We build welding equipment and sell it through dealers who set up complete cells. They need a floor-standing six-axis arm for arc welding and part handling; the control cabinet already exists.

1. Carry 25 kg at the tool face, with the load's centre up to 75 mm ahead of the face and 75 mm off its axis.
2. Reach 1,710 mm from the vertical axis to the wrist centre, and swing at least 150° to each side.
3. With full load, turn the three main axes at 160°/s or more and the three wrist axes at 350°/s or more.
4. Return to a taught point within ±0.1 mm.
5. Tool face to ISO 9409-1-50-4-M6. The base takes four M16 screws on a 300 mm square, into the cell's tapped 19 mm plate.
6. Base no wider than 460 mm, and no more than 400 mm behind the vertical axis with its sockets. Cabinet cables arrive from behind.
7. No more than 320 kg, liftable by a workshop crane.
8. Supply is 200 V, three phases. The motors' ratings add up to 5,800 W.
9. A wire feeder sits by the elbow on four M8 threads, 96 x 140 mm apart. It and the torch's shock sensor plug in there.
10. Spatter and grinding dust must not reach cables or drives. The arm holds its pose, and knows it, after a power cut.
11. A dealer's fitter can change any motor or end stop with hand tools while the base stays anchored.
12. We expect 400 a year at a middle price: cost matters, but a returned arm costs us more. We are a machine-building shop. We cannot grind gear teeth, and our boring head ends at 100 mm.

# The design

**What 25 kg at full stretch asks**

I start with the shoulder joint, J2. I set it 185 mm ahead of the vertical axis and 525 mm up. A lower arm of 760 mm and a forearm of 750 mm, whose axis lies 150 mm above the elbow joint, give 185 + 760 + √(750² + 150²) = 1,710 mm.

With its centre where the brief allows, the payload alone puts 25 x 9.81 x 1.73 = 424 N m on J2. With the arm's own weight I estimate about 1,100 N m, still to be measured. A balancer would relieve the motor, but it adds a moving unit beside the arm and gets in the way when the arm leans back. A parallel link would bring the elbow motor down to the shoulder. Its rod, on a 150 mm crank, would carry 1,030 / 0.15 = 6.9 kN at the elbow's peak, and it would limit folding. I take a plain serial arm with a motor on each of J2 and J3.

| Axis | Motor | Ratio | Rated / peak, N m | Top speed |
|---|---|---|---|---|
| J1 | 1.6 kW | 120 | 730 / 2,200 | 195°/s |
| J2 | 2.0 kW | 156 | 1,180 / 3,500 | 190°/s |
| J3 | 1.0 kW | 141 | 410 / 1,030 | 180°/s |
| J4 | 400 W | 70 | 66 / 200 | 400°/s |
| J5 | 400 W | 71 | 55 / 127 | 400°/s |
| J6 | 400 W | 50 | 37 / 70 | 600°/s |

J2 is the tight one: 190/6 x 156 = 4,940 rpm of the motor's 5,000. J1 to J3 get bought two-stage cycloidal reducers, whose main bearings carry the arm. At J2's peak, fifteen M12 screws on a 138 mm circle share 3,500 / 0.069 = 51 kN, or 3.4 kN each. At a friction of 0.15 each screw must clamp with 23 kN; its grade and the pressure under its washer on the aluminium have still to be worked out.

At the wrist, the load's centre lies √(190² + 75²) = 204 mm from J5. That is 50 N m, and the wrist's own weight brings it to about 53 of 55. J6 needs 18.4 N m. A 200 W motor would give about 19 and leave nothing for acceleration, so J6 gets 400 W like J4 and J5.

**Thirteen cables through turning joints**

A motor on the J1 axis would force the harness outside, where it would have to wrap round the base. I stand the motor to one side instead. A 27-tooth pinion drives an 88-tooth gear on a hollow reducer, and a fixed sleeve of 52 mm bore leads the 31 mm bundle up the middle. The cables are ordered for 360° of twist per metre, so 170° needs at least 0.47 m of free length. I lay a greased loop in the base, which gives the shortest cable about 0.98 m and a twist of 174°/m.

Past J2 and J3 the cables run in two conduits. A plastic conduit 50 mm across wants a bend radius near 150 mm, and there is no room for that. A steel guard spring with 2.5 mm wire at 5 mm pitch closes up only at 23.75 x 5 / 2.5 = 47.5 mm. I estimate 56 mm at the tightest pose, which an endurance run must confirm. Four wrist cables pass through a 25 mm tube in J4 and twist more there, so they are ordered for 720° per metre.

**A slim forearm without fine gears**

J5 and J6 could be driven by nested shafts from motors behind the elbow. That fills the hollow J4 and needs precise gears at both ends. I put both motors crosswise in the forearm, with the cables coming to them. Toothed belts run along its two sides to the wrist. J5 has 20 and 28 teeth, then a 50:1 strain wave reducer. J6 runs one to one, turns the corner in bought mitre gears and ends in its own 50:1 reducer. Play in belts and mitre gears is divided by 50. The J6 motor also turns when J5 bends, and the controller must allow for that.

The same idea answers the missing gear grinder. Every gear we cut stands ahead of a reducer. J1's pair has 0.08 mm of backlash: 0.08 / 88 / 36.75 x 1,710 = 0.04 mm at full reach. These gears are 42CrMo4 bar, already quenched and tempered, and hobbed last so that no heat treatment moves the teeth.

**Castings for 400 a year**

The links need hollow shapes with bearing seats in several directions. Welded ones would take long jig work and distort; metal moulds would not pay at this number. Sand castings suit, with drafted walls and machined seats.

Base and shoulder are iron, because their weight never loads J2. The shoulder is ductile iron, since it takes the blows of the J1 and J2 end stops. From there outward the large castings are A356 in the T6 state: each extra kilogram at the elbow costs 9.81 x 0.76 = 7.5 N m at J2.

The lower arm stands beside the shoulder, so the load twists it. An open channel would be easier to cast and wire. But a closed box 168 mm wide and 97 mm deep, with walls of 12 and 9 mm, has a torsion constant near 16 million mm⁴, against 0.2 million for the same walls left open. I close it and leave two hand windows for the harness brackets and two mouths for the conduits. Hub ends help a channel and windows weaken the box, but the gap is wide enough to decide it.

Flat covers are laser-cut sheet; the domed ones are cast. Shafts and hubs are turned.

**Putting it together, and getting back in**

The J1 reducer goes into the upturned shoulder, which is then lowered on the base and bolted from below. J2, the lower arm, the finished elbow and the forearm follow. The wrist head is built on a bench and slides between the forearm's cheeks; a hub and a trunnion then enter from outside. The harness goes in before the wrist motors, and the covers close after them.

Large motors draw out of their castings with their input gears on. J4's motor leaves through the elbow's rear cap, J5's and J6's through the forearm's sides. The J2 and J3 brakes are in their motors, so the arm must be propped first. A makeshift prop could let it fall on the fitter, so two adjustable steel struts must come with the arm and bolt across J2 and J3 in whatever pose a dead motor leaves them; they have to be worked out for at least twice the rated 1,180 and 410 N m. The wrist brakes leave with their motors too, so there the load comes off the tool face first. The J1 stop slides out of an open slot. Its steel post, 24 x 25 mm, bends at about 24 x 25² / 4 x 480 = 1,800 N m once its steel has hardened; 35° of bend absorbs 1,100 J. This wants a crash test.

**Against the brief**

1. Payload: to be tested. J5 carries 53 of its 55 N m, and the supplier must confirm the wrist reducers' ratings. J2 has about 80 N m in hand by estimate, and each kilogram of wire feeder takes 8 of them. At 10 kg J2 reaches its rating, so the buyer must tell us the feeder's mass, which J1's tilting sum needs too. On J3 the payload alone makes 25 x 9.81 x 0.97 = 238 N m, and the forearm's weight brings that close to the 410 rated, so the parts' weights must be summed there before release.
2. Reach and swing: met, 1,710 mm and ±170°.
3. Speed: met on J1, and on J6 with 600°/s for the 350 asked. To be tested on J2 to J5, which are geared for it but can hold it only briefly: lifting the stretched arm at 160°/s asks 1,100 x 2.8 = 3.1 kW of J2's 2 kW motor. Their torque at speed has to be checked on the motors' curves first. On J1 the tilting moment on the reducer must stay under 2,450 N m, which I chose for a smaller, lighter reducer. With J1 and J2 both accelerating the stretched, loaded arm at 5 rad/s², that would hold J1 to 75°/s, so the controller limits the acceleration instead. Weight and swing alone stay within the 2,450 N m up to 180°/s at full stretch. At 160°/s the swing falls to (160/180)² = 0.79 of that, and J1's own acceleration tilts the arm at right angles to it. Even if swing were the whole load, √(2,450² - 1,936²) = 1,500 N m would be free, which allows 1,500 / 2,450 x 3.14² = 6 rad/s². J1 gets 5. That takes about 1,100 N m of its 2,200 peak and reaches 160°/s within 45°. J2 and J3 get the speed and acceleration that are left, so combined moves at full stretch take longer.
4. Repeatability: to be tested.
5. Tool face and anchors: met, with four M6 on a 50 mm circle, and four M16 on a 300 mm square that reach 45 - 26 = 19 mm into the plate.
6. Base: met, about 412 mm wide and 353 mm behind the axis.
7. Mass: to be weighed. My budget was 278 kg and the estimate is 287 kg without cables. That leaves 33 of the 320 kg for them, the guard springs and the grease, which have still to be added up. Three M10 lifting eyes take the slings, with at most 135 kg where DIN 580 allows 170.
8. Supply: met, 5,800 W.
9. Feeder: met, with four M8 threads 96 x 140 mm apart and both sockets at the elbow.
10. Memory: met, as the battery backs the six encoders for 5,400 mAh / 0.6 mA = 9,000 hours. Holding: not shown. Every motor has a brake, but its torque has yet to be specified; J2's needs at least 1,100 / 156 = 7 N m. Spatter and dust: missed for the cables. Short cable branches to the three large motors lie outside, and the guard springs have 2.5 mm gaps. Both must get a closed sleeve of coated aramid cloth, whose wear and room at the tightest bend have to be tested. The drives' sealing is to be tested.
11. Service: missed for the J2 and J3 motors, because the struts, with their seats and threads on the castings, have still to be worked out. Met by layout for the other motors and the end stops; to be tried by a fitter.
12. Price: not costed, nor is the life of reducers, bearings and belts worked out. Both must be done before release. No gear needs grinding. Seats over 100 mm are milled in a circle and must be gauged, because play there puts the input gears off centre.

J2's two stop pads stand 167 and 174 mm to the near side of the vertical axis, in line with the strikers on the lower arm. Some 20 mm further in, each striker would meet only about half of its pad; here it covers over nine tenths of the pad's face.

The model below doesn't have the struts or the sleeves yet. I hold back the release for both, and until the sums under points 1 and 12 are done.

design.py (build123d, millimetres) builds the pieces and their assembly, and ends with product, the parts list, where each made piece names the folder of its shop programs. Its other words: bodies: what moves as one, the first standing still; joins: how the copies of a body hold; joints: a tree, each at 0 in the pose drawn; couples: gears, screws, belts and cables; cables: drawn only; order: each copy with the way it comes from, and how far; show: about six seconds of the product at work; stands: false if it is held, hung or bolted down; mounted: what a wall, door or bench holds; part_of: the larger machine; yearly: how many are made in a year; spec: the ratings, loads, sizes and flows of such a product; drives: what moves each axis; tools: tool points with their payload. Part 1 of 4:

FILE: design.py
"""Six-axis welding and handling arm: 25 kg payload, 1,710 mm reach.

The robot faces +x. The lower arm is on the near side (-y), the large motors on the far side (+y).
Each casting is drawn in the frame of its link, each small piece about its own z axis.
"""

import math
from collections import defaultdict
from functools import cache
from typing import NamedTuple

from build123d import *


# ---------------------------------------------------------------- How sizes are listed

FRONT, REAR, FAR, NEAR, UP, DOWN = (1, 0, 0), (-1, 0, 0), (0, 1, 0), (0, -1, 0), (0, 0, 1), (0, 0, -1)
PITCH = {3: 0.5, 4: 0.7, 5: 0.8, 6: 1, 8: 1.25, 10: 1.5, 12: 1.75, 16: 1.5, 22: 1.5, 36: 1.5}  # ISO 261; from M16 on, the fine threads of plugs and sockets
CLEARANCE = {3: 3.4, 4: 4.5, 5: 5.5, 6: 6.6, 8: 9, 10: 11, 12: 13.5, 16: 18}  # ISO 273
CAP_HEAD = {3: (5.5, 2.5), 4: (7, 3), 5: (8.5, 4), 6: (10, 5), 8: (13, 6), 10: (16, 8), 12: (18, 10), 16: (24, 14)}  # ISO 4762
FLIP = Rot(180, 0, 0)
DRAFT = 1.5
SPOT_FACE = 1.5  # depth of a screw head's seat in a cast face
LEAD = 0.5  # lead-in chamfer of seats, spigots and shaft ends
FIT = 0.04  # play of a spigot in its H7 seat
TIGHT = 0.01  # a k5 journal in a bearing
SNUG = 0.02  # an N7 seat round a bearing, or a p6 dowel in its H7 hole
FLOAT = 0.5  # room beside a support bearing, so that it does not fight a reducer's own
NIP = 0.3  # a seat is this much shorter than its bearing, and its clamp stands as far off, so that the screws load the narrowest ring sold (0.1 under)
SHRINK = 0.05  # a P7 seat in aluminium, warmed to take its bearing
SEAL_GRIP = 0.25  # oversize of a lip seal's rubber rim
SEAL_CONE = 20  # ISO 6194-1: degrees of the lead-in on a shaft that enters its seal against the lip
PLUG_LENGTH, PLUG_PITCH, PLUG_PROUD, GREASE_WAY = 8, 1, 1.5, 5  # DIN 906 M8 x 1 and M10 x 1; the taper is tight before the plug is flush


def facing(normal, x=0, y=0, z=0):
    """The plane through a point that looks along one of the six directions."""
    return Plane((x, y, z), x_dir=(0, normal[0], 0) if normal[0] else FRONT, z_dir=normal)


def circle_of(diameter, count, start=0, group=(0,)):
    """Points on a pitch circle: count groups, each with a point at every angle of group."""
    angles = [math.radians(start + 360 * k / count + a) for k in range(count) for a in group]
    return [(diameter / 2 * math.cos(a), diameter / 2 * math.sin(a)) for a in angles]


def corners_of(width, height, u=0, v=0, radius=None):
    """The four corners of a rectangle about (u, v)."""
    rounding = (radius,) if radius else ()
    return [(u + i * width / 2, v + j * height / 2, *rounding) for i, j in ((-1, -1), (1, -1), (1, 1), (-1, 1))]


class Holes(NamedTuple):
    """Equal holes that go into the metal behind a plane."""

    plane: Plane
    points: list
    d: float
    depth: float
    kind: str = "drilled"  # or "reamed", "tapped", "tapped through", "spot-faced"
    fine: float = 0  # pitch of a fine thread

    @property
    def pitch(self):
        return self.fine or PITCH[self.d]

    @property
    def places(self):
        return [self.plane.location * Pos(u, v) for u, v in self.points]

    @property
    def drill_depth(self):
        return self.depth + (3 * self.pitch if self.kind == "tapped" else 1 if self.kind == "reamed" else 0)

    @property
    def from_behind(self):
        """The same through holes, seen from their other end."""
        return self._replace(plane=Plane(self.plane.offset(-self.depth).location * FLIP), points=[(u, -v) for u, v in self.points])

    def spot_faces(self, d, rise=4):
        return Holes(self.plane.offset(rise), self.points, d, rise, "spot-faced")


class Bolting(NamedTuple):
    """ISO 4762 screws through a joint face. The plane looks toward the heads, which stand grip above it."""

    name: str
    plane: Plane
    points: list
    d: int
    length: int
    grip: float
    wall: float = 0  # thickness of a wall that is tapped right through
    washer: float = 0  # or a gap that the screws draw on

    @property
    def tapped(self):
        if self.wall:
            return Holes(self.plane, self.points, self.d, self.wall, "tapped through")
        return Holes(self.plane, self.points, self.d, math.ceil(self.length - self.grip - self.washer + 2 * PITCH[self.d]), "tapped")

    @property
    def clear(self):
        return Holes(self.plane.offset(self.grip), self.points, CLEARANCE[self.d], self.grip)

    @property
    def copies(self):
        return each(self.name, len(self.points))

    def seen_from(self, plane):
        """The same screws in the coordinates of a piece that stands on the plane."""
        return self._replace(plane=Plane(plane.location.inverse() * self.plane.location))

    @property
    def own(self):
        """For a piece that stands on the joint face, with the heads above it."""
        return self._replace(plane=Plane.XY)

    @property
    def flipped(self):
        """For a piece that stands on the joint face, with the heads below it."""
        return self._replace(plane=Plane(FLIP))

    def screws(self, link):
        return [link * place * Pos(0, 0, self.washer) * make_cap_screw(self.d, self.length) for place in self.clear.places]


def grease_port(plane, points, d, depth, seat=()):
    """The thread of a taper plug, the passage behind it, which no plug can pass, and a spot face (diameter, depth) if any."""
    thread = Holes(plane, points, d, PLUG_LENGTH, "tapped", PLUG_PITCH)
    return [thread, Holes(plane, points, GREASE_WAY, depth), *([thread.spot_faces(*seat)] if seat else [])]


class Bore(NamedTuple):
    """A stepped bore behind a plane. A step is (diameter, depth), and a seat has its lead-in as a third size."""

    plane: Plane
    steps: list


class Round(NamedTuple):
    """A turned shape that rises from z = start. Outside and inside are steps of (diameter, z where it ends)."""

    start: float
    outside: list
    inside: list = ()
    edge: float = LEAD
    cones: tuple = (0, 0)  # what the bottom and the top end lose in diameter, to lead on a seal's lip

    def contour(self, inner=False):
        """The (radius, z) corners of one side from bottom to top, with the outer corners chamfered."""
        steps, into = (self.inside, 1) if inner else (self.outside, -1)
        points, low = [], self.start
        for k, (d, high) in enumerate(steps):
            drops = [into * (steps[n][0] - d) / 2 if 0 <= n < len(steps) else math.inf for n in (k - 1, k + 1)]
            first, last = (self.edge if d and drop > 2 * self.edge else 0 for drop in drops)
            points += [(d / 2 + into * first, low), (d / 2, low + first), (d / 2, high - last), (d / 2 + into * last, high)]
            low = high
        for cone, tip, way in zip(self.cones, (0, -1), (1, -1)):
            if cone and not inner:
                (_, z), (radius, _) = points[tip], points[tip + way]
                points[tip], points[tip + way] = (radius - cone / 2, z), (radius, z + way * cone / 2 / math.tan(math.radians(SEAL_CONE)))
        return list(dict.fromkeys(points))

    @property
    def end(self):
        return self.outside[-1][1]


class Gear(NamedTuple):
    """Involute spur teeth of 20 degrees between two heights."""

    module: float
    teeth: int
    low: float
    high: float
    backlash: float  # each gear of a pair is cut this much thin

    @property
    def tip(self):
        return self.module * (self.teeth + 2)


class Key(NamedTuple):
    """A DIN 6885 A parallel key on the +x side of a shaft."""

    shaft: float
    width: float
    length: float
    sunk: float

    @property
    def floor(self):
        return self.shaft / 2 - self.sunk

    @property
    def roof(self):
        return self.floor + self.width + 0.3


class Plug(NamedTuple):
    """A keyed motor plug. Nose and body are (diameter,) if it is round and (width, thickness) if it is flat."""

    name: str
    nose: tuple
    body: tuple
    length: float
    nut: int = 0  # thread of a round plug's coupling nut


class Frame(NamedTuple):
    """The standard face of a servo motor; the shaft stands on z = 0 and the body hangs below."""

    square: float
    corner: float
    flange: float
    pilot: float
    pilot_height: float
    holes: list
    shoulder: float
    shaft_end: float
    end_thread: int
    key: Key
    key_z: float
    seal: tuple  # shaft, housing and width of the oil seal
    plugs: tuple  # for power and brake, and for the encoder


class Motor(NamedTuple):
    frame: Frame
    stator: float
    brake: float
    encoder: float
    grams: int
    rating: str
    sealed: bool = True  # its shaft stands in grease

    @property
    def label(self):
        return f"AC servo motor 200 V {self.rating} with {'oil seal, ' * self.sealed}24 V brake and absolute encoder"


class Reducer(NamedTuple):
    """A reducer with its output face on z = 0 and its input end at z = length."""

    plane: Plane
    output: float
    flange: float
    pilot: float
    flange_from: float
    flange_to: float
    length: float
    bore: float
    grams: int
    label: str
    cranks: int = 0
    first_crank: float = 0
    cup: float = 0
    cup_floor: float = 0

    @property
    def seat(self):
        """The housing's face under the flange."""
        return Plane(self.plane.offset(self.flange_to).origin, self.plane.x_dir, -self.plane.z_dir)

    @property
    def face(self):
        """The output face, looking away from the reducer."""
        return self.seat.offset(self.flange_to)

    @property
    def grip(self):
        return self.flange_to - self.flange_from


def each(piece, count, first=1):
    return [f"{piece}-{k}" for k in range(first, first + count)]


# ---------------------------------------------------------------- Axes

BED_PLATE = 19  # the cell's plate, which the base stands on and its anchors screw into
J2_AHEAD, J2_HEIGHT = 185, 525
ARM_LENGTH, ELBOW_OFFSET, FOREARM_LENGTH, FLANGE_DROP = 760, 150, 750, 115
LEAN, RISE = 38, 32

SOLE = Pos(0, 0, BED_PLATE)
ARM = SOLE * Pos(J2_AHEAD, 0, J2_HEIGHT) * Rot(0, -LEAN, 0)
ELBOW = ARM * Pos(0, 0, ARM_LENGTH) * Rot(0, LEAN - RISE, 0)
FOREARM = ELBOW * Pos(0, 0, ELBOW_OFFSET)
WRIST = FOREARM * Pos(FOREARM_LENGTH, 0, 0) * Rot(0, RISE, 0)

# ---------------------------------------------------------------- Outer shapes of the links

# Base
BASE_PARTING, FOOT, FOOT_TOP, FOOT_CORNER = 12, 360, 25, 24
FOOT_PAD = corners_of(40, 156, 176, radius=6)  # a flat on the front and on each side of the foot
DRUM_RADIUS, DRUM_TOP, NECK_RADIUS, NECK_TOP = 195, 148, 188, 163
BOX_REAR, BOX_FRONT, BOX_WIDTH, BOX_STEP, BOX_TOP = -320, -226, 220, 138, 178

# Shoulder
TABLE_BOTTOM, TABLE_TOP, TABLE_RADIUS = 166, 206, 220
TABLE = [(0, TABLE_BOTTOM), (260, TABLE_BOTTOM), (260, 197), (0, TABLE_TOP)]
TABLE_RIM = [(191, TABLE_BOTTOM - 1), (TABLE_RADIUS, 169, 3), (TABLE_RADIUS, 193, 10), (211, 203), (270, 203), (270, TABLE_BOTTOM - 1)]
J2_DRUM_RADIUS, J2_DRUM_NEAR, J2_DRUM_FAR = 143, -86, 29
J2_AXIS = facing(FAR, J2_AHEAD, 0, J2_HEIGHT)
J2_DRUM = [(0, -126), (J2_DRUM_RADIUS - 3, -126), (J2_DRUM_RADIUS, 0), (J2_DRUM_RADIUS - 4, 160), (0, 160)]  # radius, y
J2_MOTOR_BOSS = [(0, 2), (118, 2), (99, J2_DRUM_FAR), (0, J2_DRUM_FAR)]
SIDE_FACE, COLUMN_NEAR, COLUMN_FAR, CHEST_FAR, CHEST_TOP = -238, -80, 36, 100, 352
SIDE_OUTLINE = [(-194, 201, 6), (179, 201, 6), (179, 280, 10), (40, 347, 30), (-194, 305, 6)]
SIDE_ROOT = [(-198, 196, 6), (196, 196, 6), (203, 273, 10), (40, 352, 30), (-198, 309, 6)]
ROOF_SEAM, ROOF_COVE = [(-58, 333), (40, 351), (178, 284)], [(-3, -3), (24, -3), (3, 1, 16), (-3, 22)]  # the cable box's roof blends into the column
CHEST_REAR, CHEST_FRONT, CHEST_NEAR = -200, -72, -56
CHEST = [(CHEST_REAR, 194, 8), (CHEST_FRONT, 194), (CHEST_FRONT, CHEST_TOP + 6), (CHEST_REAR, CHEST_TOP + 6)]
HAUNCH = [(-78, 198), (150, 198), (150, 400), (90, 450), (62, 440), (50, 408, 20), (-30, 397, 20), (-78, 346)]
# height, x of the near corner, x of the front, x and y of the far corner
COLUMN_ROWS = [(194, 180, 202, 128, 152), (262, 190, 226, 168, 136), (330, 208, 255, 215, 121), (398, 232, 285, 260, 107), (466, 258, 312, 292, 96)]
COLUMN_REAR = 78
CRADLE = [(6, 700), (6, 548, 150), (34, 466, 100), (88, 408, 60), (150, 310), (200, 310), (200, 700)]  # y, z of the room round the J2 motor
TOP_LUG = [(136, 650), (208, 650), (190, 680, 6), (156, 680, 6)]
CHIN_LUG = corners_of(18, 30, 210, 386, 5)
MOTOR_PAD, MOTOR_PAD_FAR = [(-116, 190), (94, 190), (94, 237, 6), (-116, 237, 6)], 184
DOG_X, DOG_WIDTH, DOG_BOTTOM = 209, 30, 152
EYE_X, EYE_Y, EYE_SEAT, EYE_BOSS, EYE_BOSS_BOTTOM = -52, -236, 340, 42, 292

# Lower arm: along the arm, half width, y of the outer and of the inner side
ARM_ROWS = [
    (-80, 58, -124, -94), (-40, 92, -133, -94), (0, 103, -157, -94), (40, 101, -194, -96), (80, 95, -226, -103),
    (120, 90, -246, -113), (160, 86, -253, -124), (200, 84, -253, -132), (240, 84, -253, -138), (280, 84, -253, -142),
    (320, 84, -253, -145), (360, 84, -253, -148), (400, 84, -253, -150), (440, 84, -253, -151), (480, 84, -253, -151),
    (520, 84, -253, -149), (560, 83, -252, -144), (600, 79, -240, -135), (640, 76, -212, -124), (680, 79, -184, -117),
    (720, 86, -162, -114), (760, 85, -150, -113), (800, 70, -143, -113),
]
ARM_EDGE, ARM_FACE = 13, -248
J2_HUB_FACE, J3_HUB_FACE = -88, -110
J2_HUB = [(0, J2_HUB_FACE), (138, J2_HUB_FACE), (138, -108, 9), (116, -116, 12), (107, -130, 10), (0, -134)]  # radius, y
J3_HUB = [(0, J3_HUB_FACE), (104, J3_HUB_FACE), (104, -126, 7), (92, -131, 6), (88, -146, 8), (0, -149)]
STRIKERS = [[(70, 215), (102, 286, 4), (70, 296)], [(-70, 300), (-131, 345, 5), (-123, 385, 5), (-70, 420)]]
STRIKER_OUTER, STRIKER_INNER = -194, (-146, -154)

# Elbow
J3_DRUM_RADIUS, J3_DRUM_NEAR, J3_DRUM_FAR, HOOD_FAR = 108, -108, -17, 48
J3_RIB, NECK_BLEND = corners_of(24, 20, 109, radius=4), 8
ELBOW_REAR, ELBOW_FRONT, ELBOW_SIDE, ELBOW_BOX_FAR = 40, 226, -182, -34
ELBOW_NECK = [(84, -70), (152, 39, 70), (196, 72, 18), (120, 124, 18), (-20, 98, 18), (-20, 0)]
# x, half width, bottom, top, radius below, radius above
ELBOW_ROWS = [(ELBOW_REAR + 2, 103, 102, 262, 16, 12), (133, 103, 54, 261, 80, 24), (ELBOW_FRONT, 105, 43, 257, 98, 98)]
ELBOW_BOX = [(160, 58), (239, 58, 9), (235, 178, 60), (216, 296, 9), (111, 296, 9), (90, 109)]
ELBOW_CAP_ROWS = [(0, 174, 126, 0), (30, 170, 112, -4), (60, 164, 80, -17), (90, 156, 44, -31)]  # depth, width, height, middle
CAP_WALL = 5
FEEDER_SHELF, SHELF_HALF = [(-26, 254), (100, 254), (100, 273), (-26, 273)], 98
J3_MOTOR_ROOM = [(-130, -130), (74, -130), (74, 74, 14), (50, 74, 10), (39, 104), (39, 124), (-130, 124)]

# Forearm: x, half width, half height, corner radius
ROOT_FACE, ROOT_FRONT, ROOT_RADIUS = 296, 314, 91
BELLY_ROWS = [(310, 60, 76, 52), (380, 60, 66, 40), (450, 60, 62, 32), (520, 60, 61, 30), (590, 59, 60, 30), (660, 48, 52, 30)]
CHEEK_INSIDE, CHEEK_FACE, CHEEK_HALF, CROTCH = 50, 63, 54, 622
CHEEK_RADIUS = {NEAR: 64, FAR: 57}
COVER_START, COVER_FLANGE, COVER_HEIGHT, COVER_WALL = 330, 5.5, 26, 4
GASKET_SHEET, GASKET = 1, 0.85  # as cut and as squeezed

# Wrist head
HEAD_HALF, NOSE_RADIUS, NOSE_END = 49, 48, -93
HEAD_BARREL = [(0, -HEAD_HALF), (60, -HEAD_HALF), (60, -16, 60), (54, 12, 60), (54, HEAD_HALF), (0, HEAD_HALF)]  # radius, y
HEAD_NOSE = [(0, NOSE_END), (NOSE_RADIUS, NOSE_END), (NOSE_RADIUS, -68, 30), (NOSE_RADIUS - 6, -25), (0, -25)]

# ---------------------------------------------------------------- Motors and reducers

# No two kinds of plug mate, so motor power cannot reach an encoder
LARGE_PLUGS = Plug("Large plug", (29,), (41,), 34, 36), Plug("Large encoder plug", (16,), (27,), 22, 22)
SMALL_PLUGS = Plug("Small plug", (8, 4.6), (13, 7.2), 12), Plug("Small encoder plug", (9.6, 3.4), (13, 7.2), 12)
COUPLING_NUT = 8
LARGE = Frame(130, 23, 12, 110, 4, circle_of(145, 4, 45), 10, 55, 6, Key(22, 6, 36, 3.5), 33, (25, 40, 7), LARGE_PLUGS)  # 130 servo flange, shaft 22 x 55
SMALL = Frame(60, 10.5, 7, 50, 3, circle_of(70, 4, 45), 4, 30, 5, Key(14, 5, 10, 3), 22.5, (17, 28, 6), SMALL_PLUGS)  # 60 servo flange, shaft 14 x 30
MOTOR_SPACER = Round(SMALL.shoulder, [(18, 16.5)], [(14.1, 16.5)], 0.3)  # the end screw draws a pulley or pinion against it
MOTORS = {
    "J1": Motor(LARGE, 88, 38, 50, 9200, "1600 W 7.6 N m 5000 rpm"),
    "J2": Motor(LARGE, 94, 38, 50, 10800, "2000 W 9.5 N m 5000 rpm"),
    "J3": Motor(LARGE, 82, 38, 28, 7200, "1000 W 4.8 N m 5000 rpm"),
    "J4": Motor(SMALL, 70, 26, 22, 1600, "400 W 1.27 N m 6000 rpm"),
    "J5": Motor(SMALL, 70, 26, 22, 1600, "400 W 1.27 N m 6000 rpm", sealed=False),
    "J6": Motor(SMALL, 70, 26, 22, 1600, "400 W 1.27 N m 6000 rpm", sealed=False),
}
CYCLOIDAL = "two-stage cycloidal reducer {} with main bearings"
STRAIN_WAVE = "high-torque strain wave reducer size {} 50:1, {} N m mean and {} N m peak, {}"
J1 = Reducer(facing(UP, z=112), 174, 250, 200, 32, 54, 74, 78, 19500, CYCLOIDAL.format("980 N m 36.75:1, hollow,"), cranks=3, first_crank=60)
J2 = Reducer(facing(FAR, J2_AHEAD, -92, J2_HEIGHT), 164, 238, 190, 30, 54, 96, 36, 20000, CYCLOIDAL.format("1600 N m 156:1"), cranks=3, first_crank=30)
J3 = Reducer(facing(FAR, y=-114), 134, 190, 160, 24, 46, 72, 36, 9300, CYCLOIDAL.format("412 N m 141:1"), cranks=2, first_crank=90)
J4 = Reducer(Plane((234, 0, ELBOW_OFFSET), UP, REAR), 92, 138, 110, 30, 40, 56, 31, 2400,
             STRAIN_WAVE.format(32, 140, 281, "hollow, without output bearing"), cup=82, cup_floor=16)
J5 = Reducer(facing(FAR, y=-CHEEK_INSIDE), 80, 110, 88, 7, 22, 34, 40, 1300,
             STRAIN_WAVE.format(25, 72, 127, "short, with crossed roller bearing round its cup"), cup=63, cup_floor=4)
J6 = Reducer(facing(UP, z=-97), 64, 90, 70, 12, 24, 37, 20, 850,
             STRAIN_WAVE.format(20, 44, 73, "short, with crossed roller bearing round its cup"), cup=51, cup_floor=13)
REDUCERS = {"J1": J1, "J2": J2, "J3": J3, "J4": J4, "J5": J5, "J6": J6}
RECESS = 4  # depth of the pilot on a reducer's output
DOWEL, DOWEL_END = 8, 10  # a diamond pin clocks a link on its pilot: diameter, and length of its shank and of its head
DOWEL_DIAMOND = (6, 10.6)  # diagonals of the head, which leave two lands of 1.6
CORD, GROOVE_DEPTH, GROOVE_WIDTH = 2, 1.6, 2.7  # O-rings and their grooves
FACE_RINGS = {"J1": 127, "J2": 115, "J3": 70, "J4": 83, "J5": 44, "J6": 30}  # bores; each lies between the grease and the output screws

# ---------------------------------------------------------------- Base

ANCHORS = Bolting("Anchor screw", facing(UP), corners_of(300, 300), 16, 45, FOOT_TOP + 1)
ANCHOR_HOLES = Holes(facing(UP, z=FOOT_TOP - 2), ANCHORS.points, CLEARANCE[16], FOOT_TOP - 2)
ANCHOR_SEATS = ANCHOR_HOLES.spot_faces(32, 8)
BASE_WALL, DECK_UNDER, DECK_TOP, SILL_RADIUS, SILL_TOP = 13, 88, 105, 148, 22
TUNNEL_WIDTH, TUNNEL_HEIGHT = 120, 44  # the harness passes under the J1 stop
J1_OUTPUT = Bolting("J1 carrier screw", J1.face, circle_of(148, 3, group=(-20, 0, 20)), 12, 40, 24)
J1_DOWEL = Holes(J1.face.offset(J1_OUTPUT.grip), circle_of(148, 1, 36), DOWEL, J1_OUTPUT.grip, "reamed")
J1_PILOT = Bore(J1.plane.offset(RECESS), [(J1.output, RECESS, LEAD), (123, RECESS + 2), (62, RECESS + J1_OUTPUT.grip)])
J1_INLET = Holes(facing(DOWN, 0, 56, DECK_UNDER), [(0, 0)], 10, J1_OUTPUT.grip - 2, "tapped through")  # grease enters under the reducer
SLEEVE_RING = 62
SLEEVE_GROOVE = Bore(facing(DOWN, z=DECK_UNDER), [(SLEEVE_RING + 2 * GROOVE_WIDTH, GROOVE_DEPTH)])
BASE_EARTH = Bolting("Base earth screw", Plane((0, -56, DECK_UNDER), REAR, DOWN), [(0, 0)], 5, 8, 1)
DECK_SEAT = Bore(facing(DOWN, z=DECK_UNDER - 4), [(184, 4)])
SLEEVE = Round(-158, [(60, -12), (62 - FIT, 0), (96, 6)], [(52, 6)], 1, cones=(4, 0))
SLEEVE_SCREWS = Bolting("Sleeve screw", facing(DOWN, z=DECK_UNDER), circle_of(80, 4, 45), 5, 16, 6)
FLOOR_RECESS, FLOOR_PLATE = Bore(facing(DOWN), [(332, 8)]), 330
FLOOR_SCREWS = Bolting("Floor plate screw", facing(DOWN, z=8), circle_of(314, 6), 5, 10, 2, SILL_TOP - 8)
REAR_PLANE, REAR_PLATE, REAR_WINDOW = facing(REAR, BOX_REAR, 0, 93), corners_of(200, 154, radius=5), corners_of(168, 116, radius=10)
REAR_SCREWS = Bolting("Connector plate screw", REAR_PLANE, [*corners_of(186, 136), (-93, 0), (93, 0)], 5, 12, 5)
LID_PLANE, LID, LID_WINDOW = facing(UP, -275, 0, BOX_TOP - 3), corners_of(90, 200, radius=5), corners_of(58, 164, radius=10)
LID_SCREWS = Bolting("Battery lid screw", LID_PLANE, corners_of(72, 184), 5, 10, 3)

# The J1 stop stands in a slot that is open to the far side. Its screws lie outside the turntable's rim, so it is changed with the arm in place.
# The cap cushions a touch. In an overrun the ductile post bends at 1800 N m, 46 kN on the dog: 35 degrees take the 1100 J of full speed, reach and load.
STOP_SEAT, STOP_THICKNESS, STOP_POST, STOP_TOP, STOP_FOOT = facing(UP, -211, 0, 76), 24, 25, 86, 190
STOP_SCREWS = Bolting("Stop screw", STOP_SEAT, [(0, -84), (0, 84)], 12, 35, 16)
STOP_FLANK = [(STOP_FOOT / 2, 0), (STOP_FOOT / 2, STOP_SCREWS.grip), (70, STOP_SCREWS.grip, 10), (STOP_POST / 2, 28, 8.5), (STOP_POST / 2, STOP_TOP, 1)]  # y, z
STOP_OUTLINE = [*STOP_FLANK, *[(-y, *rest) for y, *rest in reversed(STOP_FLANK)]]
STOP_SLOT, STOP_POCKET, STOP_POCKET_DEPTH = corners_of(29, 240, 0, 17.5, 8), corners_of(27, 238, 0, 17.5, 10.5), 3  # cast, and milled in its floor
STOP_BUSH, STOP_BUSH_HEIGHT, STOP_BUSH_ROOF = [(-14, -21.5, 2), (14, -17, 2), (14, 17, 2), (-14, 21.5, 2)], 15, 2  # its flanks lie flat on the shoulder's dog

# What hangs under the battery lid and comes out with it, in the lid's coordinates
LID_INSIDE = Plane((0, 0, 0), NEAR, DOWN)
BATTERY_AT, BATTERY_SIZE = (44, 0), (54, 32, 17)
BATTERY_SCREWS = Bolting("Battery screw", Plane(LID_INSIDE.location * Pos(BATTERY_AT)), [(-31, 0), (31, 0)], 3, 6, 3, LID_SCREWS.grip)
BOARD_AT, BOARD_SIZE, BOARD_HOLES, BOARD_THICKNESS, STANDOFF = (-36, 0), (84, 40), corners_of(76, 32), 1.6, 8
BOARD_HOLE = 3.2
BOARD_PLUGS = [(27, 0), (-14, 8)]  # from the battery, to the encoders
BATTERY_PITCH = 3.96  # JST VH
STANDOFF_HOLES = Holes(LID_INSIDE, [(BOARD_AT[0] + u, BOARD_AT[1] + v) for u, v in BOARD_HOLES], 3, LID_SCREWS.grip, "tapped through")
BOARD_SCREWS = Bolting("Board screw", LID_INSIDE.offset(STANDOFF), STANDOFF_HOLES.points, 3, 6, BOARD_THICKNESS)

# What the connector plate carries, in its own coordinates
PLATE_OUTSIDE, PLATE_INSIDE = Plane.XY.offset(REAR_SCREWS.grip), Plane(FLIP)
# u, v and hole spacing of the rectangular bulkhead housings: size 24 B for power, size 16 B for signals
SOCKETS, SOCKET_WIDTH, SOCKET_ROWS, SOCKET_BACK = [(0, -32, 130), (12, 28, 103)], 43, 32, 14
SOCKET_MODULES = [(6, 14.4), (8, 7.2)]  # how many, and how wide; each is 34 high
SOCKET_WINDOWS = [corners_of(spacing - 21, 36, u, v, 2) for u, v, spacing in SOCKETS]
SOCKET_SCREWS = Bolting("Socket screw", PLATE_OUTSIDE, [p for u, v, spacing in SOCKETS for p in corners_of(spacing, SOCKET_ROWS, u, v)], 4, 8, 3, REAR_SCREWS.grip)
NIPPLE_HOLE = Holes(PLATE_OUTSIDE, [(-66, 28)], 10, REAR_SCREWS.grip, "tapped through")
EARTH_SCREW = Bolting("Earth screw", PLATE_INSIDE, [(10, 2)], 5, 6, 1, REAR_SCREWS.grip)

# Split frames, where made-up cables leave a casting, and the clips on both sides of J4
ENTRY_FRAME, ENTRY_SEAT, ENTRY_WINDOW = corners_of(84, 58, radius=6), corners_of(88, 62, radius=6.5), corners_of(46, 36, radius=6.5)
ENTRY_HOLES, ENTRY_HEIGHT, ENTRY_WAYS = corners_of(70, 32), 17, corners_of(20, 20)
THICK_CABLE, THIN_CABLE = 10, 6
CLIP_BORE, CLIP_WALL, CLIP_WIDTH, CLIP_REACH = 14, 2, 12, 18  # it squeezes four thin cables, which pack into 14.5
CLIP_EYE = (CLIP_REACH, 0, CLIP_BORE / 2 + CLIP_WALL)

# Harness brackets
BRACKET_WIDTH, BRACKET_FOOT, BRACKET_EYE, BRACKET_HOLE, BRACKET_CORNER, BRACKET_SHEET = 56, 24, 32, 42, 12, 2
BASE_BUNDLE, ARM_BUNDLE, BUNDLE_GRIP = 31, 22, 0.6  # thirteen and nine cables, packed close; a tied grommet is that much narrower
BRACKET_GAP = 12  # the cables are laid into the eye through it, one by one
BRACKET_HOLES = [(-15, -20), (-15, 20)]
BRACKET_PAD = corners_of(34, 62, -11, radius=8)
BRACKET_RIB = corners_of(12, BRACKET_WIDTH, BRACKET_HOLES[0][0], radius=5)  # in the lower arm, no thicker than the wall that feeds it
BASE_BRACKET = Bolting("Base bracket screw", facing(DOWN, -100, 0, 74), BRACKET_HOLES, 5, 12, BRACKET_SHEET)
SHOULDER_BRACKET = Bolting("Shoulder bracket screw", Plane((-138, -24, 258), NEAR, UP), BRACKET_HOLES, 5, 12, BRACKET_SHEET)
ARM_HARNESS = -214  # y of the harness's centre line in the lower arm
ARM_BRACKETS = [Bolting(f"{name} arm bracket screw", Plane((0, ARM_HARNESS + BRACKET_EYE, z), UP, NEAR), BRACKET_HOLES, 5, 12, BRACKET_SHEET)
                for name, z in (("Lower", 300), ("Upper", 450))]

# ---------------------------------------------------------------- Shoulder

SHOULDER_WALL, SHOULDER_FLOOR, GEAR_CASE_RADIUS, GEAR_CASE_TOP, J1_MOTOR_SEAT = 8, 209, 104, 240, 250
SEAL_BOSS_RADIUS = 56  # the top of the gear case, round the sleeve seal's seat
TABLE_POCKET = [(130, TABLE_BOTTOM), (196, TABLE_BOTTOM), (194, 189, 8), (131, 191, 8)]
J1_BACKLASH = 0.04
J1_WHEEL_TEETH, J1_PINION_TEETH = Gear(2, 88, -2, 13, J1_BACKLASH), Gear(2, 27, 31, 49, J1_BACKLASH)
J1_CENTRES = J1_WHEEL_TEETH.module * (J1_WHEEL_TEETH.teeth + J1_PINION_TEETH.teeth) / 2
J1_CASE = Bolting("J1 case screw", J1.seat, circle_of(228, 2, group=[22.5 * k for k in range(-3, 4)]), 10, 40, J1.grip)
J1_CHAMBER = Bore(J1.seat, [(J1.pilot, 22, 1), (186, 50), (95, 60 + FLOAT, LEAD), (86, 62), (75, 69, LEAD), (62, 82)])
SUN = Round(10, [(70 + TIGHT, 20), (76, 75), (130 - FIT, 82)], [(64, 82)])  # it stands on a bearing in the carrier
SUN_SCREWS = Bolting("Centre gear screw", J1.plane.offset(SUN.end), circle_of(112, 6), 6, 20, J1_WHEEL_TEETH.high, 7)
CENTRE_GEAR = Round(-2, [(J1_WHEEL_TEETH.tip, 13), (81, 22), (75 + TIGHT, 32)], [(130, 0), (64, 32)])
J1_PINION = Round(0, [(36, J1_PINION_TEETH.low), (J1_PINION_TEETH.tip, J1_PINION_TEETH.high)], [(22, J1_PINION_TEETH.high)])
J1_MOTOR = Bolting("J1 motor screw", facing(UP, 0, J1_CENTRES, J1_MOTOR_SEAT), LARGE.holes, 8, 25, LARGE.flange)
J1_MOTOR_BORE = Bore(J1_MOTOR.plane, [(LARGE.pilot, 5, LEAD), (64, 71)])
J1_MOTOR_LANDS = [(0, 0, 122), *[(u, v, 22) for u, v in LARGE.holes]]  # u, v, diameter
J1_GREASE = grease_port(facing(FAR, 0, 162, 220), [(12, 0)], 10, 21, (14, 23))  # the outlet
J2_CASE = Bolting("J2 case screw", J2.seat, circle_of(214, 12, 15), 12, 45, J2.grip)
J2_CHAMBER = Bore(facing(NEAR, J2_AHEAD, J2_DRUM_NEAR, J2_HEIGHT), [(J2.flange + 4, 48), (J2.pilot, 92, 1)])
J2_MOTOR = Bolting("J2 motor screw", facing(FAR, J2_AHEAD, J2_DRUM_FAR, J2_HEIGHT), LARGE.holes, 8, 25, LARGE.flange)
J2_MOTOR_BORE = Bore(J2_MOTOR.plane, [(LARGE.pilot, 24, LEAD)])
J2_GREASE = grease_port(J2_MOTOR.plane, [(15, -82)], 10, 23)
SIDE_PLANE = facing(NEAR, y=SIDE_FACE)
SIDE_SCREWS = Bolting("Side cover screw", SIDE_PLANE, [(-186, 298), (-186, 209), (9, 333), (171, 272)], 6, 12, 2)
SIDE_BOLTS = Bolting("Transport screw", SIDE_PLANE, [(-5, 212), (165, 212)], 10, 20, 2)
EYE_NOTCH = corners_of(EYE_BOSS + 4, 100, EYE_X, EYE_BOSS_BOTTOM + 48, 10)
TOP_PLANE = facing(UP, (CHEST_REAR + CHEST_FRONT) / 2 - 2, (CHEST_NEAR + CHEST_FAR) / 2, CHEST_TOP)
TOP_COVER, TOP_WINDOW, TOP_SEAT = corners_of(118, 150, radius=5), corners_of(90, 122, radius=16), corners_of(140, 180, -8, radius=10.5)
TOP_SCREWS = Bolting("Top cover screw", TOP_PLANE, [*corners_of(102, 134)], 6, 12, 2)
# The robot is hoisted on three slings, to a hook 1.3 m above its sole, with the lower arm 30 degrees back and the forearm 85 above the horizon.
# Its centre of mass then lies between the slings, which carry 110, 135 and 45 kg; the near one is padded where it passes the lower arm.
EYE_HOLES = [Holes(facing(UP, EYE_X, EYE_Y, EYE_SEAT - SPOT_FACE), [(0, 0)], 10, 20, "tapped"),
             Holes(facing(UP, -100, 164, 231), [(0, 0)], 10, 20, "tapped"),
             Holes(facing(FAR, 128, CRADLE[0][0] - 1, 639), [(0, 0)], 10, 20, "tapped")]
EYE_SEATS = [eye.spot_faces(28, 7) for eye in EYE_HOLES]
EYE_TURNS = (45, 90, 90)  # the far rings lie in the planes of their slings
EYE_BOSS_INSIDE = [(0, 308), (13, 308, 8), (13, EYE_SEAT), (0, EYE_SEAT)]  # radius, z; in the cable box one wall stands round the thread
J2_STOP_SEAT, J2_STOP_FLOOR = 44, 12  # a pad's seat, and the iron under it
J2_STOPS = [Holes(plane, [(0, 0)], 8, J2_STOP_FLOOR, "tapped through") for plane in (facing(FRONT, 184, -167, 243), facing(UP, -150, -174, 310))]
SHOULDER_ENTRY = Bolting("Shoulder frame screw", facing(FAR, -136, CHEST_FAR - 1, 300), ENTRY_HOLES, 5, 25, ENTRY_HEIGHT, SHOULDER_WALL - 1)
FITTING_HOLES = [Holes(facing(NEAR, y=COLUMN_NEAR - 2), [(120, 364), (112, 340)], 8, SHOULDER_WALL + 2, "tapped through"),
                 Holes(facing(NEAR, y=J2_DRUM_NEAR), [(160, 671), (184, 671), (210, 379)], 5, 8, "tapped")]
DRUM_HOLE = Holes(facing(FRONT, 323, -69, 548), [(0, 0)], 5, 8, "tapped")

# Conduits and the cuffs at their ends. A conduit is a bought guard spring: an open coil of wire, which folds and stretches with its joint
CONDUIT, CUFF, CUFF_LENGTH, CUFF_SEAT = 50, 56, 20, 55
GUARD_WIRE, GUARD_PITCH = 2.5, 5  # blackened spring wire EN 10270-1 DH
SHOULDER_CUFF = Plane((94, SIDE_FACE + CUFF_SEAT / 2, 316), NEAR, (1, 0, 2))
ARM_CUFFS = [Plane((0, ARM_HARNESS, z), NEAR, UP) for z in (256, 476)]  # deep in the box, so that the conduits bend over a greater length
ARM_MOUTHS, MOUTH_WIDTH = (162, 536), 104  # along the arm; the conduits swing loosely in them
ELBOW_MOUTH = Plane(Plane((130, ELBOW_SIDE - 10, 90), NEAR, (3, 0, 4)).location * Rot(0, -20, 0))  # it leans out, so that the conduit clears the folded arm
ELBOW_CUFF = ELBOW_MOUTH.offset(CUFF_LENGTH)  # behind the mouth, so that the conduit gives way to the folded arm's wall

# ---------------------------------------------------------------- Lower arm

J2_OUTPUT = Bolting("J2 hub screw", facing(NEAR, y=J2_HUB_FACE - RECESS), circle_of(138, 3, 30, (-40, -20, 0, 20, 40)), 12, 35, 20, washer=2)
J3_OUTPUT = Bolting("J3 hub screw", facing(NEAR, 0, J3_HUB_FACE - RECESS, ARM_LENGTH), circle_of(96, 2, group=(-36, 0, 36)), 12, 30, 16, washer=2)
J2_DOWEL = Holes(J2_OUTPUT.clear.plane, circle_of(138, 1, 90), DOWEL, J2_OUTPUT.grip, "reamed")
J3_DOWEL = Holes(J3_OUTPUT.clear.plane, circle_of(110, 1, 250), DOWEL, J3_OUTPUT.grip, "reamed")
HUB_PILOTS = [Bore(facing(FAR, y=J2_HUB_FACE), [(J2.output, RECESS, LEAD), (110, RECESS + 3)]),
              Bore(facing(FAR, 0, J3_HUB_FACE, ARM_LENGTH), [(J3.output, RECESS, LEAD), (60, RECESS + 3)])]
HUB_WELLS = [Bore(J2_OUTPUT.clear.plane.offset(108), [(162, 108)]), Bore(J3_OUTPUT.clear.plane.offset(60), [(122, 60)])]
J2_PLUG_WELL, J3_PLUG_BOSS = (18, 4), (26, 2)  # diameter, and depth or height
HUB_GREASE = [grease_port(J2_OUTPUT.clear.plane.offset(-J2_PLUG_WELL[1]), circle_of(94, 1, 52), 10, 13, J2_PLUG_WELL),
              grease_port(J3_OUTPUT.clear.plane.offset(J3_PLUG_BOSS[1]), [(0, 0)], 10, 15)]
# The arm is a closed box from hub to hub; the conduits come to it in two scoops: along the arm, half width, y of the floor
SCOOP_ROWS = [[(20, 74, -116), (85, 70, -160), (156, 66, -188)], [(542, 66, -188), (640, 60, -174), (740, 55, -134)]]
ARM_WALL, ARM_OUTER_WALL, ARM_BULKHEAD = 12, 9, 12
HAND_WINDOW = corners_of(50, 72, -9, radius=16)  # over each harness bracket
ARM_PLANE = facing(NEAR, y=ARM_FACE)
ARM_COVER = [(-72, 126, 4), (72, 134, 4), (72, 550, 4), (-72, 568, 4)]
ARM_SCREWS = Bolting("Arm cover screw", ARM_PLANE, [(-62, 136), (62, 143), (-62, 362), (62, 362), (-62, 556), (62, 540)], 6, 12, 2)
J3_STOPS = [Holes(facing(FRONT, 83, -180, 528), [(0, 0)], 8, 14, "tapped"), Holes(facing(REAR, -75, -160, 652), [(0, 0)], 8, 14, "tapped")]

# ---------------------------------------------------------------- Elbow

ELBOW_WALL, NECK_ROOM = 9, [(84, -48, 5), (146, 50, 10), (140, 100), (84, 100)]
J3_CASE = Bolting("J3 case screw", J3.seat, circle_of(175, 16, 11.25), 8, 40, J3.grip)
J3_CHAMBER = Bore(facing(NEAR, y=J3_DRUM_NEAR), [(J3.flange + 3, 40), (J3.pilot, 68, 1)])

J3_MOTOR = Bolting("J3 motor screw", facing(FAR, y=J3_DRUM_FAR), LARGE.holes, 8, 25, LARGE.flange)
J3_MOTOR_BORE = Bore(J3_MOTOR.plane, [(LARGE.pilot, 24, LEAD)])
J3_MOTOR_SEAT = corners_of(136, 136, radius=11)
J3_GREASE = grease_port(J3_MOTOR.plane, [(0, 74)], 10, 23, (16, 3))
J4_BACKLASH = 0.05
J4_WHEEL_TEETH, J4_PINION_TEETH = Gear(1, 63, -3, 8, J4_BACKLASH), Gear(1, 45, 2, 14, J4_BACKLASH)
J4_CENTRES = J4_WHEEL_TEETH.module * (J4_WHEEL_TEETH.teeth + J4_PINION_TEETH.teeth) / 2
J4_NOSE = Plane((ELBOW_FRONT, 0, ELBOW_OFFSET), UP, FRONT)
# One crossed roller bearing carries the forearm. Its seat and the reducer's are bored together, and it centres the bearing ring
J4_BEARING, J4_BEARING_SUNK = (120, 150, 16), 3
J4_CASE = Bolting("J4 case screw", J4.seat, circle_of(124, 8, 22.5), 6, 25, J4.grip)
J4_CHAMBER = Bore(J4_NOSE.offset(18), [(214, 18), (J4_BEARING[1], 18 + J4_BEARING_SUNK, LEAD), (J4.flange + 2, 50), (J4.pilot, 71, 1), (69, 94), (42, 101, LEAD), (32, 108)])
J4_MOTOR = Bolting("J4 motor screw", Plane((138, 0, ELBOW_OFFSET + J4_CENTRES), UP, REAR), SMALL.holes, 5, 16, SMALL.flange)
J4_MOTOR_BORE = Bore(J4_MOTOR.plane, [(SMALL.pilot, 36, LEAD)])
J4_MOTOR_SEAT = corners_of(66, 66, radius=10.5)
J4_WAVE_HUB = Round(44, [(52 - FIT, 69)], [(32, 69)])
J4_INPUT_COVER = Round(J4.length, [(108, 60), (67, 64)], [(82, 57), (62, 64)], 0.3)
J4_GREASE_WAYS = Holes(Plane.XY.offset(J4_INPUT_COVER.end), circle_of(94, 1, group=(-15, 15)), 5, J4_INPUT_COVER.end)  # through the reducer
J4_WHEEL = Round(J4_WHEEL_TEETH.low, [(J4_WHEEL_TEETH.tip, J4_WHEEL_TEETH.high)], [(52, 0), (32, J4_WHEEL_TEETH.high)], 0.3)
J4_WHEEL_SCREWS = Bolting("J4 wheel screw", J4.plane.offset(J4_WAVE_HUB.end), circle_of(42, 4), 4, 16, J4_WHEEL_TEETH.high)
J4_PINION = Round(0, [(24, J4_PINION_TEETH.low), (J4_PINION_TEETH.tip, J4_PINION_TEETH.high)], [(14, J4_PINION_TEETH.high)], 0.3)
J4_TUBE = Round(0, [(44 - FIT, 3), (30, 100)], [(25, 100)], cones=(0, 2.5))
BEARING_RING = Round(NIP, [(208, 30)], [(J4_BEARING[1] + 2 * GROOVE_WIDTH, GROOVE_DEPTH), (J4_BEARING[1] - SHRINK, J4_BEARING[2] - J4_BEARING_SUNK), (142, 20), (150, 30)])
RING_SCREWS = Bolting("Bearing ring screw", J4_NOSE, circle_of(194, 6, 30), 6, 40, 23)
RING_HEADS = RING_SCREWS.own.clear.spot_faces(16, 7)
RING_LUG = corners_of(22, 26, -103, radius=3)
RING_LUG_HOLE = Holes(facing(REAR, -114, 0, 14), [(0, 0)], 5, 8, "tapped")
# Grease enters over the J4 pinion, passes gears, reducer and bearing, and leaves through the bearing ring
J4_INLET = grease_port(facing(UP, 162, 0, 258), [(0, 0)], 10, 30, (16, 4))
J4_OUTLET = grease_port(facing(FAR, 0, 100, 16.5), [(14, 0)], 8, 33, (12, 10))
ROOT_SPIGOT = 136
OUTPUT_RING = Round(NIP - 11, [(J4_BEARING[0] + TIGHT, 5), (130, 24), (2 * ROOT_RADIUS, 62)], [(J4.output, 0), (26, 11), (106, 33), (ROOT_SPIGOT, 62)])
J4_OUTPUT = Bolting("J4 output screw", J4.face, circle_of(72, 8), 6, 20, 11)
CLAMP_RING = Round(0, [(128, 6)], [(94, 6)], 0.3)
CLAMP_SCREWS = Bolting("Clamp ring screw", Plane(J4_NOSE.offset(NIP - J4_BEARING_SUNK).location * FLIP), circle_of(108, 12, 15), 5, 16, CLAMP_RING.end, washer=NIP)
ELBOW_SIDE_PLANE = facing(NEAR, y=ELBOW_SIDE)
ELBOW_SIDE_SCREWS = Bolting("Elbow cover screw", ELBOW_SIDE_PLANE, [(207, 286), (120, 286), (106, 161), (182, 68), (229, 68), (225, 177), (115, 245)], 6, 16, 5)
ELBOW_PANEL = [(174, 84, 10), (216, 84, 10), (213, 177, 40), (197, 273, 10), (132, 273, 10), (116, 126, 10)]
ELBOW_REAR_PLANE = facing(REAR, ELBOW_REAR, 0, 183)
ELBOW_REAR_FLANGE, ELBOW_REAR_WINDOW = corners_of(200, 138, radius=12), corners_of(164, 120, 0, 2, 14)
ELBOW_REAR_SEAT = [(-101, -69, 12), (101, -69, 12), (101, 71, 12), (-101, 71, 12)]
ELBOW_REAR_SCREWS = Bolting("Elbow cap screw", ELBOW_REAR_PLANE, [*corners_of(186, 112), (-93, 0), (93, 0)], 5, 16, 5)
FEEDER_PLANE, FEEDER_PLATE, FEEDER_SEAT = facing(FRONT, 214, -119, 270), corners_of(104, 48, radius=4), corners_of(180, 70, 10, 9, 10.5)
FEEDER_SCREWS = Bolting("Socket plate screw", FEEDER_PLANE, corners_of(84, 34), 4, 10, 3)
FEEDER_SOCKET, FEEDER_SHELL, FEEDER_NOSE, FEEDER_HOLES = (-20, 3), 22, 25.4, 24.6  # MIL-DTL-5015 box receptacle, shell 16
FEEDER_SOCKET_SCREWS = Bolting("Feeder socket screw", Plane.XY.offset(FEEDER_SCREWS.grip), corners_of(FEEDER_HOLES, FEEDER_HOLES, *FEEDER_SOCKET), 3, 6, 3, 3)
FEEDER_WAY = Bore(Plane(FEEDER_PLANE.location * Pos(FEEDER_SOCKET)), [(39, 16)])
SENSOR_SOCKET = Holes(FEEDER_SOCKET_SCREWS.plane, [(24, 3)], 16, FEEDER_SCREWS.grip, "tapped through")
SENSOR_WAY = Holes(FEEDER_PLANE, SENSOR_SOCKET.points, 20, 16)
SHELF_HOLES = Holes(facing(UP, 36, 0, 268), corners_of(96, 140), 8, 18, "tapped through")  # for the wire feeder
SHELF_SEAT = corners_of(130, 220, radius=10.5)
ELBOW_ENTRY = Bolting("Elbow frame screw", Plane((82, 102, 172), UP, FAR), ENTRY_HOLES, 5, 25, ENTRY_HEIGHT, ELBOW_WALL)
ELBOW_CLIP = Bolting("Elbow clip screw", Plane((110, -56, ELBOW_OFFSET + CLIP_REACH), DOWN, REAR), [(0, 0)], 5, 12, CLIP_WALL)

# ---------------------------------------------------------------- Forearm

ROOT_PLANE = facing(FRONT, ROOT_FACE)
ROOT_SCREWS = Bolting("Forearm screw", ROOT_PLANE, circle_of(160, 6), 8, 30, ROOT_FRONT - ROOT_FACE)
ROOT_DOWEL, ROOT_BORE = circle_of(160, 1, 90), 84
ROOT_NOTCH, ROOT_NOTCH_FLOOR = corners_of(60, 50, ROOT_FRONT + 30, 51, 6.5), 61  # the screw heads lie in milled notches
FORK = corners_of(240, 2 * CHEEK_INSIDE, CROTCH + 120, radius=16)
COVER_SCREWS = {side: Bolting(f"{name} cover screw", facing(side, y=side[1] * CHEEK_FACE),
                              [*[(x, z) for x in (340, 470, 595, 698) for z in (-47, 47)], (FOREARM_LENGTH + CHEEK_RADIUS[side] - 6.5, 0)], 5, 12, GASKET + 4)
                for name, side in (("Near", NEAR), ("Far", FAR))}
TROUGH, TROUGH_FLOOR = corners_of(266, 79, 483, radius=8.5), 50
BELT_PITCH, BELT_WIDTH, BELT_BACK = 5, 9, 1.7  # HTD 5M
BELT_GROOVE_DEPTH, BELT_GROOVE_ROOT, BELT_GROOVE_FLARE, BELT_GROOVE_TIP = 2.2, 1.6, 7, 0.5  # HTD 5M: depth, root radius, degrees a flank, tip radius
SMALL_PULLEY, LARGE_PULLEY, PULLEY_SEAT, PULLEY_HUB, PULLEY_TEETH_FROM, PULLEY_LENGTH, PULLEY_FLANGE = 20, 28, 65, 26, 4, 14, 1.5
PULLEY_SHIM = 1.5  # it reaches through the circlip, from a driven pulley to its bearing's inner ring
BELT_CENTRES = {NEAR: 190, FAR: 300}  # belts 500 and 700 long
MOTOR_SEATS = {side: facing(side, FOREARM_LENGTH - centres, side[1] * TROUGH_FLOOR) for side, centres in BELT_CENTRES.items()}
MOTOR_WINDOW, CABLE_WINDOW = corners_of(68, 78, radius=4), corners_of(34, 60, 374, radius=10)
FOREARM_CLIP = Bolting("Forearm clip screw", Plane((374, 4, -14), UP, FAR), [(0, 0)], 5, 12, CLIP_WALL)
MOTOR_PLATE, PLATE_THICKNESS, PLATE_TRAVEL = corners_of(100, 72, radius=6), 5, 4
PLATE_SCREWS = {side: Bolting(f"{axis} plate screw", MOTOR_SEATS[side], corners_of(82, 56), 5, 14, PLATE_THICKNESS + 1, 8)
                for axis, side in (("J5", NEAR), ("J6", FAR))}
WRIST_MOTORS = {axis: Bolting(f"{axis} motor screw", Plane(MOTOR_SEATS[side].location * FLIP), SMALL.holes, 5, 12, SMALL.flange, PLATE_THICKNESS)
                for axis, side in (("J5", NEAR), ("J6", FAR))}

# ---------------------------------------------------------------- Wrist; shafts and their housings count z from the wrist centre

BEARINGS = {6902: (15, 28, 7), 6002: (15, 32, 9), 6812: (60, 78, 10), 6814: (70, 90, 10), 6815: (75, 95, 10)}
CIRCLIPS, CIRCLIP, CIRCLIP_GROOVE = {28: 29.4, 32: 33.7}, 1.2, 1.3  # DIN 472 bores and their grooves
SIDE_BEARINGS, NOSE_BEARINGS = (42, 58), (28, 46)
NOSE_CIRCLIP = NOSE_BEARINGS[1] + BEARINGS[6002][2]
WRIST_SEAL = (33, 40)  # a lip seal keeps the wrist's grease from each belt
SHAFT_BORE = [(28, WRIST_SEAL[1]), (24, SIDE_BEARINGS[0]), (28, PULLEY_SEAT), (CIRCLIPS[28], PULLEY_SEAT + CIRCLIP_GROOVE), (28, 68)]
J5_HUB = Round(WRIST_SEAL[0], [(J5.bore - FIT, CHEEK_INSIDE), (J5.output - FIT, 60), (96, 64), (40, 68)], SHAFT_BORE)
TRUNNION_FACE, TRUNNION_RING = 39, 34
TRUNNION = Round(WRIST_SEAL[0], [(33.5, TRUNNION_FACE), (60 - FIT, 52), (60 + TIGHT, CHEEK_FACE), (65, 68)], SHAFT_BORE)
MITRE_MODULE, MITRE_TEETH, MITRE_BACK, MITRE_SCREW, MITRE_FLAT = 1.25, 20, 23, 19, 5
MITRE_FLAT_PLANE = facing(FRONT, 3.5, 0, MITRE_SCREW)
OUTER_END = [(15 + TIGHT, 49), (18, 58), (15 + TIGHT, PULLEY_SEAT), (13.98, 80)]
J5_SHAFT = Round(16.5, [(13.98, 28.5), *OUTER_END], edge=0.3)
CROSS_SHAFT = Round(10, [(7.98, MITRE_BACK), *OUTER_END], edge=0.3)
NOSE_SHAFT = Round(10, [(7.98, MITRE_BACK), (15 + TIGHT, 35), (18, NOSE_BEARINGS[1]), (15 + TIGHT, 59.5), (13.98, 71.5)], edge=0.3)
# An end screw draws each wave generator against a spacer, and that against its shaft's bearing
J5_SPACER, J6_SPACER = (Round(low, [(18, high)], [(15.1, high)], 0.3) for low, high in ((28, SIDE_BEARINGS[0]), (NOSE_CIRCLIP, 60)))
J5_SHAFT_END = Holes(facing(DOWN, z=J5_SHAFT.start), [(0, 0)], SMALL.end_thread, 12, "tapped")
NOSE_SHAFT_END = Holes(facing(UP, z=NOSE_SHAFT.end), [(0, 0)], SMALL.end_thread, 12, "tapped")
PULLEY_KEY, J5_WAVE_KEY, J6_WAVE_KEY = 72.5, 23, 65
SHAFT_END = Holes(Plane.XY.offset(J5_SHAFT.end), [(0, 0)], SMALL.end_thread, 12, "tapped")
NEAR_AXIS, FAR_AXIS = facing(NEAR, FOREARM_LENGTH), facing(FAR, FOREARM_LENGTH)
HUB_ROOM = 97  # round the J5 hub's flange and its screws
CHEEK_BORES = {NEAR: Bore(NEAR_AXIS.offset(CHEEK_FACE), [(HUB_ROOM, 3), (J5.output, 14, LEAD)]), FAR: Bore(FAR_AXIS.offset(CHEEK_FACE), [(78, 14, LEAD)])}  # the far bearing floats
# The belt covers are relieved from their joint faces, over the turning end screws and round the J5 hub's screws
END_SCREW_RELIEFS = {side: Holes(facing(DOWN, z=COVER_HEIGHT - COVER_WALL), [(FOREARM_LENGTH - centres, 0), (FOREARM_LENGTH, 0)], 20, 1, "spot-faced")
                     for side, centres in BELT_CENTRES.items()}
HUB_RELIEF = Bore(facing(DOWN, FOREARM_LENGTH), [(HUB_ROOM, 5)])
HUB_SCREWS = Bolting("J5 hub screw", NEAR_AXIS.offset(60), circle_of(88, 12, 15), 4, 12, 4, 10)
J5_OUTPUT = Bolting("J5 output screw", NEAR_AXIS.offset(CHEEK_INSIDE), circle_of(72, 12), 4, 20, 14)
J5_CASE = Bolting("J5 case screw", J5.seat, circle_of(101, 12, 15), 4, 25, J5.grip)
J6_CASE = Bolting("J6 case screw", J6.seat, circle_of(81, 8, 30), 4, 20, J6.grip)  # clear of the grease outlet and the zero hole
TRUNNION_SCREWS = Bolting("Trunnion screw", facing(FAR, y=TRUNNION_FACE), circle_of(49, 6, 30), 5, 35, 24)
TRUNNION_HOLES = TRUNNION_SCREWS.seen_from(facing(FAR)).clear
TRUNNION_HEADS = TRUNNION_HOLES.spot_faces(10, 5)
J5_CHAMBER = Bore(facing(NEAR, y=-HEAD_HALF), [(J5.flange + 1, 21), (J5.pilot, 33.5, 1)])
MITRE_CHAMBER = Bore(facing(FAR, y=HEAD_HALF), [(60, 10, LEAD), (TRUNNION_RING + 2 * GROOVE_WIDTH, 10 + GROOVE_DEPTH), (TRUNNION_RING, 65)])
J6_CHAMBER = Bore(facing(DOWN, z=NOSE_END), [(J6.flange + 0.5, 20), (J6.pilot, 34, 1), (32 - SNUG, -NOSE_END - NOSE_BEARINGS[1], LEAD), (28, 86)])
WRIST_GREASE = grease_port(facing(REAR, -53), [(9, 0), (-26, 0)], 8, 38, (10, 10))  # inlet and outlet for the J5 reducer and the mitre gears
J6_OUTLET_ANGLE = -60
J6_OUTLET = grease_port(Plane(Rot(0, 0, J6_OUTLET_ANGLE) * facing(FRONT, 45.5, 0, -59).location), [(0, 0)], 8, 31, (10, 10))
NOSE_DRAIN = Holes(facing(NEAR, 0, -NOSE_RADIUS, NOSE_END + 4), [(0, 0)], 4, 3)
# ISO 9409-1-50-4-M6; the flange counts z from the reducer's output face
TOOL_FLANGE = Round(-3, [(2 * NOSE_RADIUS, 12), (63, 18)], [(J6.output, 0), (16 - PITCH[16], 12), (31.5, 18)])
J6_GREASE = Holes(facing(UP, z=12), [(0, 0)], 16, 12, "tapped through")
J6_OUTPUT = Bolting("Flange screw", J6.face, circle_of(48, 8, 22.5), 4, 20, 13)
FLANGE_HEADS = J6_OUTPUT.own.clear.spot_faces(8, 5)
TOOL_THREADS = Holes(Plane.XY.offset(TOOL_FLANGE.end), circle_of(50, 4, 45), 6, 10, "tapped")
TOOL_DOWEL = Holes(Plane.XY.offset(TOOL_FLANGE.end), circle_of(50, 1), 6, 8, "reamed")

# ---------------------------------------------------------------- Zeros of the axes

# With the lower arm upright and the forearm and wrist level, a pin passes through the reamed holes on both sides of J1, J2, J4 and J5
J1_ZERO_ANGLE = 105
J1_ZERO, J2_ZERO, J4_ZERO, J5_ZERO = circle_of(416, 1, J1_ZERO_ANGLE), circle_of(260, 1, -80), circle_of(166, 1, 45), 46
TABLE_ZERO = Holes(facing(UP, z=TABLE_TOP), J1_ZERO, 8, 37, "reamed").from_behind
BASE_ZERO = Holes(facing(UP, z=DRUM_TOP - 3), J1_ZERO, 8, 14, "reamed")
J2_HUB_ZERO = Holes(facing(NEAR, y=J2_HUB_FACE - 26), J2_ZERO, 6, 26, "reamed").from_behind
J2_DRUM_ZERO = Holes(J2_CHAMBER.plane, [*J2_ZERO, *circle_of(260, 1, 10)], 6, 10, "reamed")  # the second is a quarter turn on
FOREARM_ZERO = Holes(ROOT_SCREWS.clear.plane.offset(2), J4_ZERO, 6, ROOT_SCREWS.grip + 2, "reamed").from_behind
OUTPUT_RING_ZERO, BEARING_RING_ZERO = (Holes(Plane((0, 0, ring.end), NEAR, UP), J4_ZERO, 6, depth, "reamed") for ring, depth in ((OUTPUT_RING, 38), (BEARING_RING, 10)))
CHEEK_ZERO = Holes(FAR_AXIS.offset(CHEEK_FACE), [(-J5_ZERO, 0)], 6, CHEEK_FACE - CHEEK_INSIDE, "reamed")  # under the far cover
HEAD_ZERO = Holes(MITRE_CHAMBER.plane, [(0, -J5_ZERO)], 6, 10, "reamed")
# and a gauge with two pins enters those on both sides of J3 and J6
GAUGE_PINS = 36
J3_HUB_ZERO = Holes(facing(REAR, -J3_HUB[1][0], J3_HUB_FACE - 7, ARM_LENGTH), [(0, 0)], 6, 7, "reamed")
J3_DRUM_ZERO = Holes(facing(REAR, 1 - J3_DRUM_RADIUS, J3_HUB_ZERO.plane.origin.Y + GAUGE_PINS), [(0, 0)], 6, 6, "reamed")
FLANGE_ZERO = Holes(facing(REAR, -NOSE_RADIUS, 0, 5), [(0, 0)], 6, 7, "reamed")
NOSE_ZERO = Holes(facing(REAR, -NOSE_RADIUS, 0, J6.plane.origin.Z - FLANGE_ZERO.plane.origin.Z + GAUGE_PINS), [(0, 0)], 6, 7, "reamed")
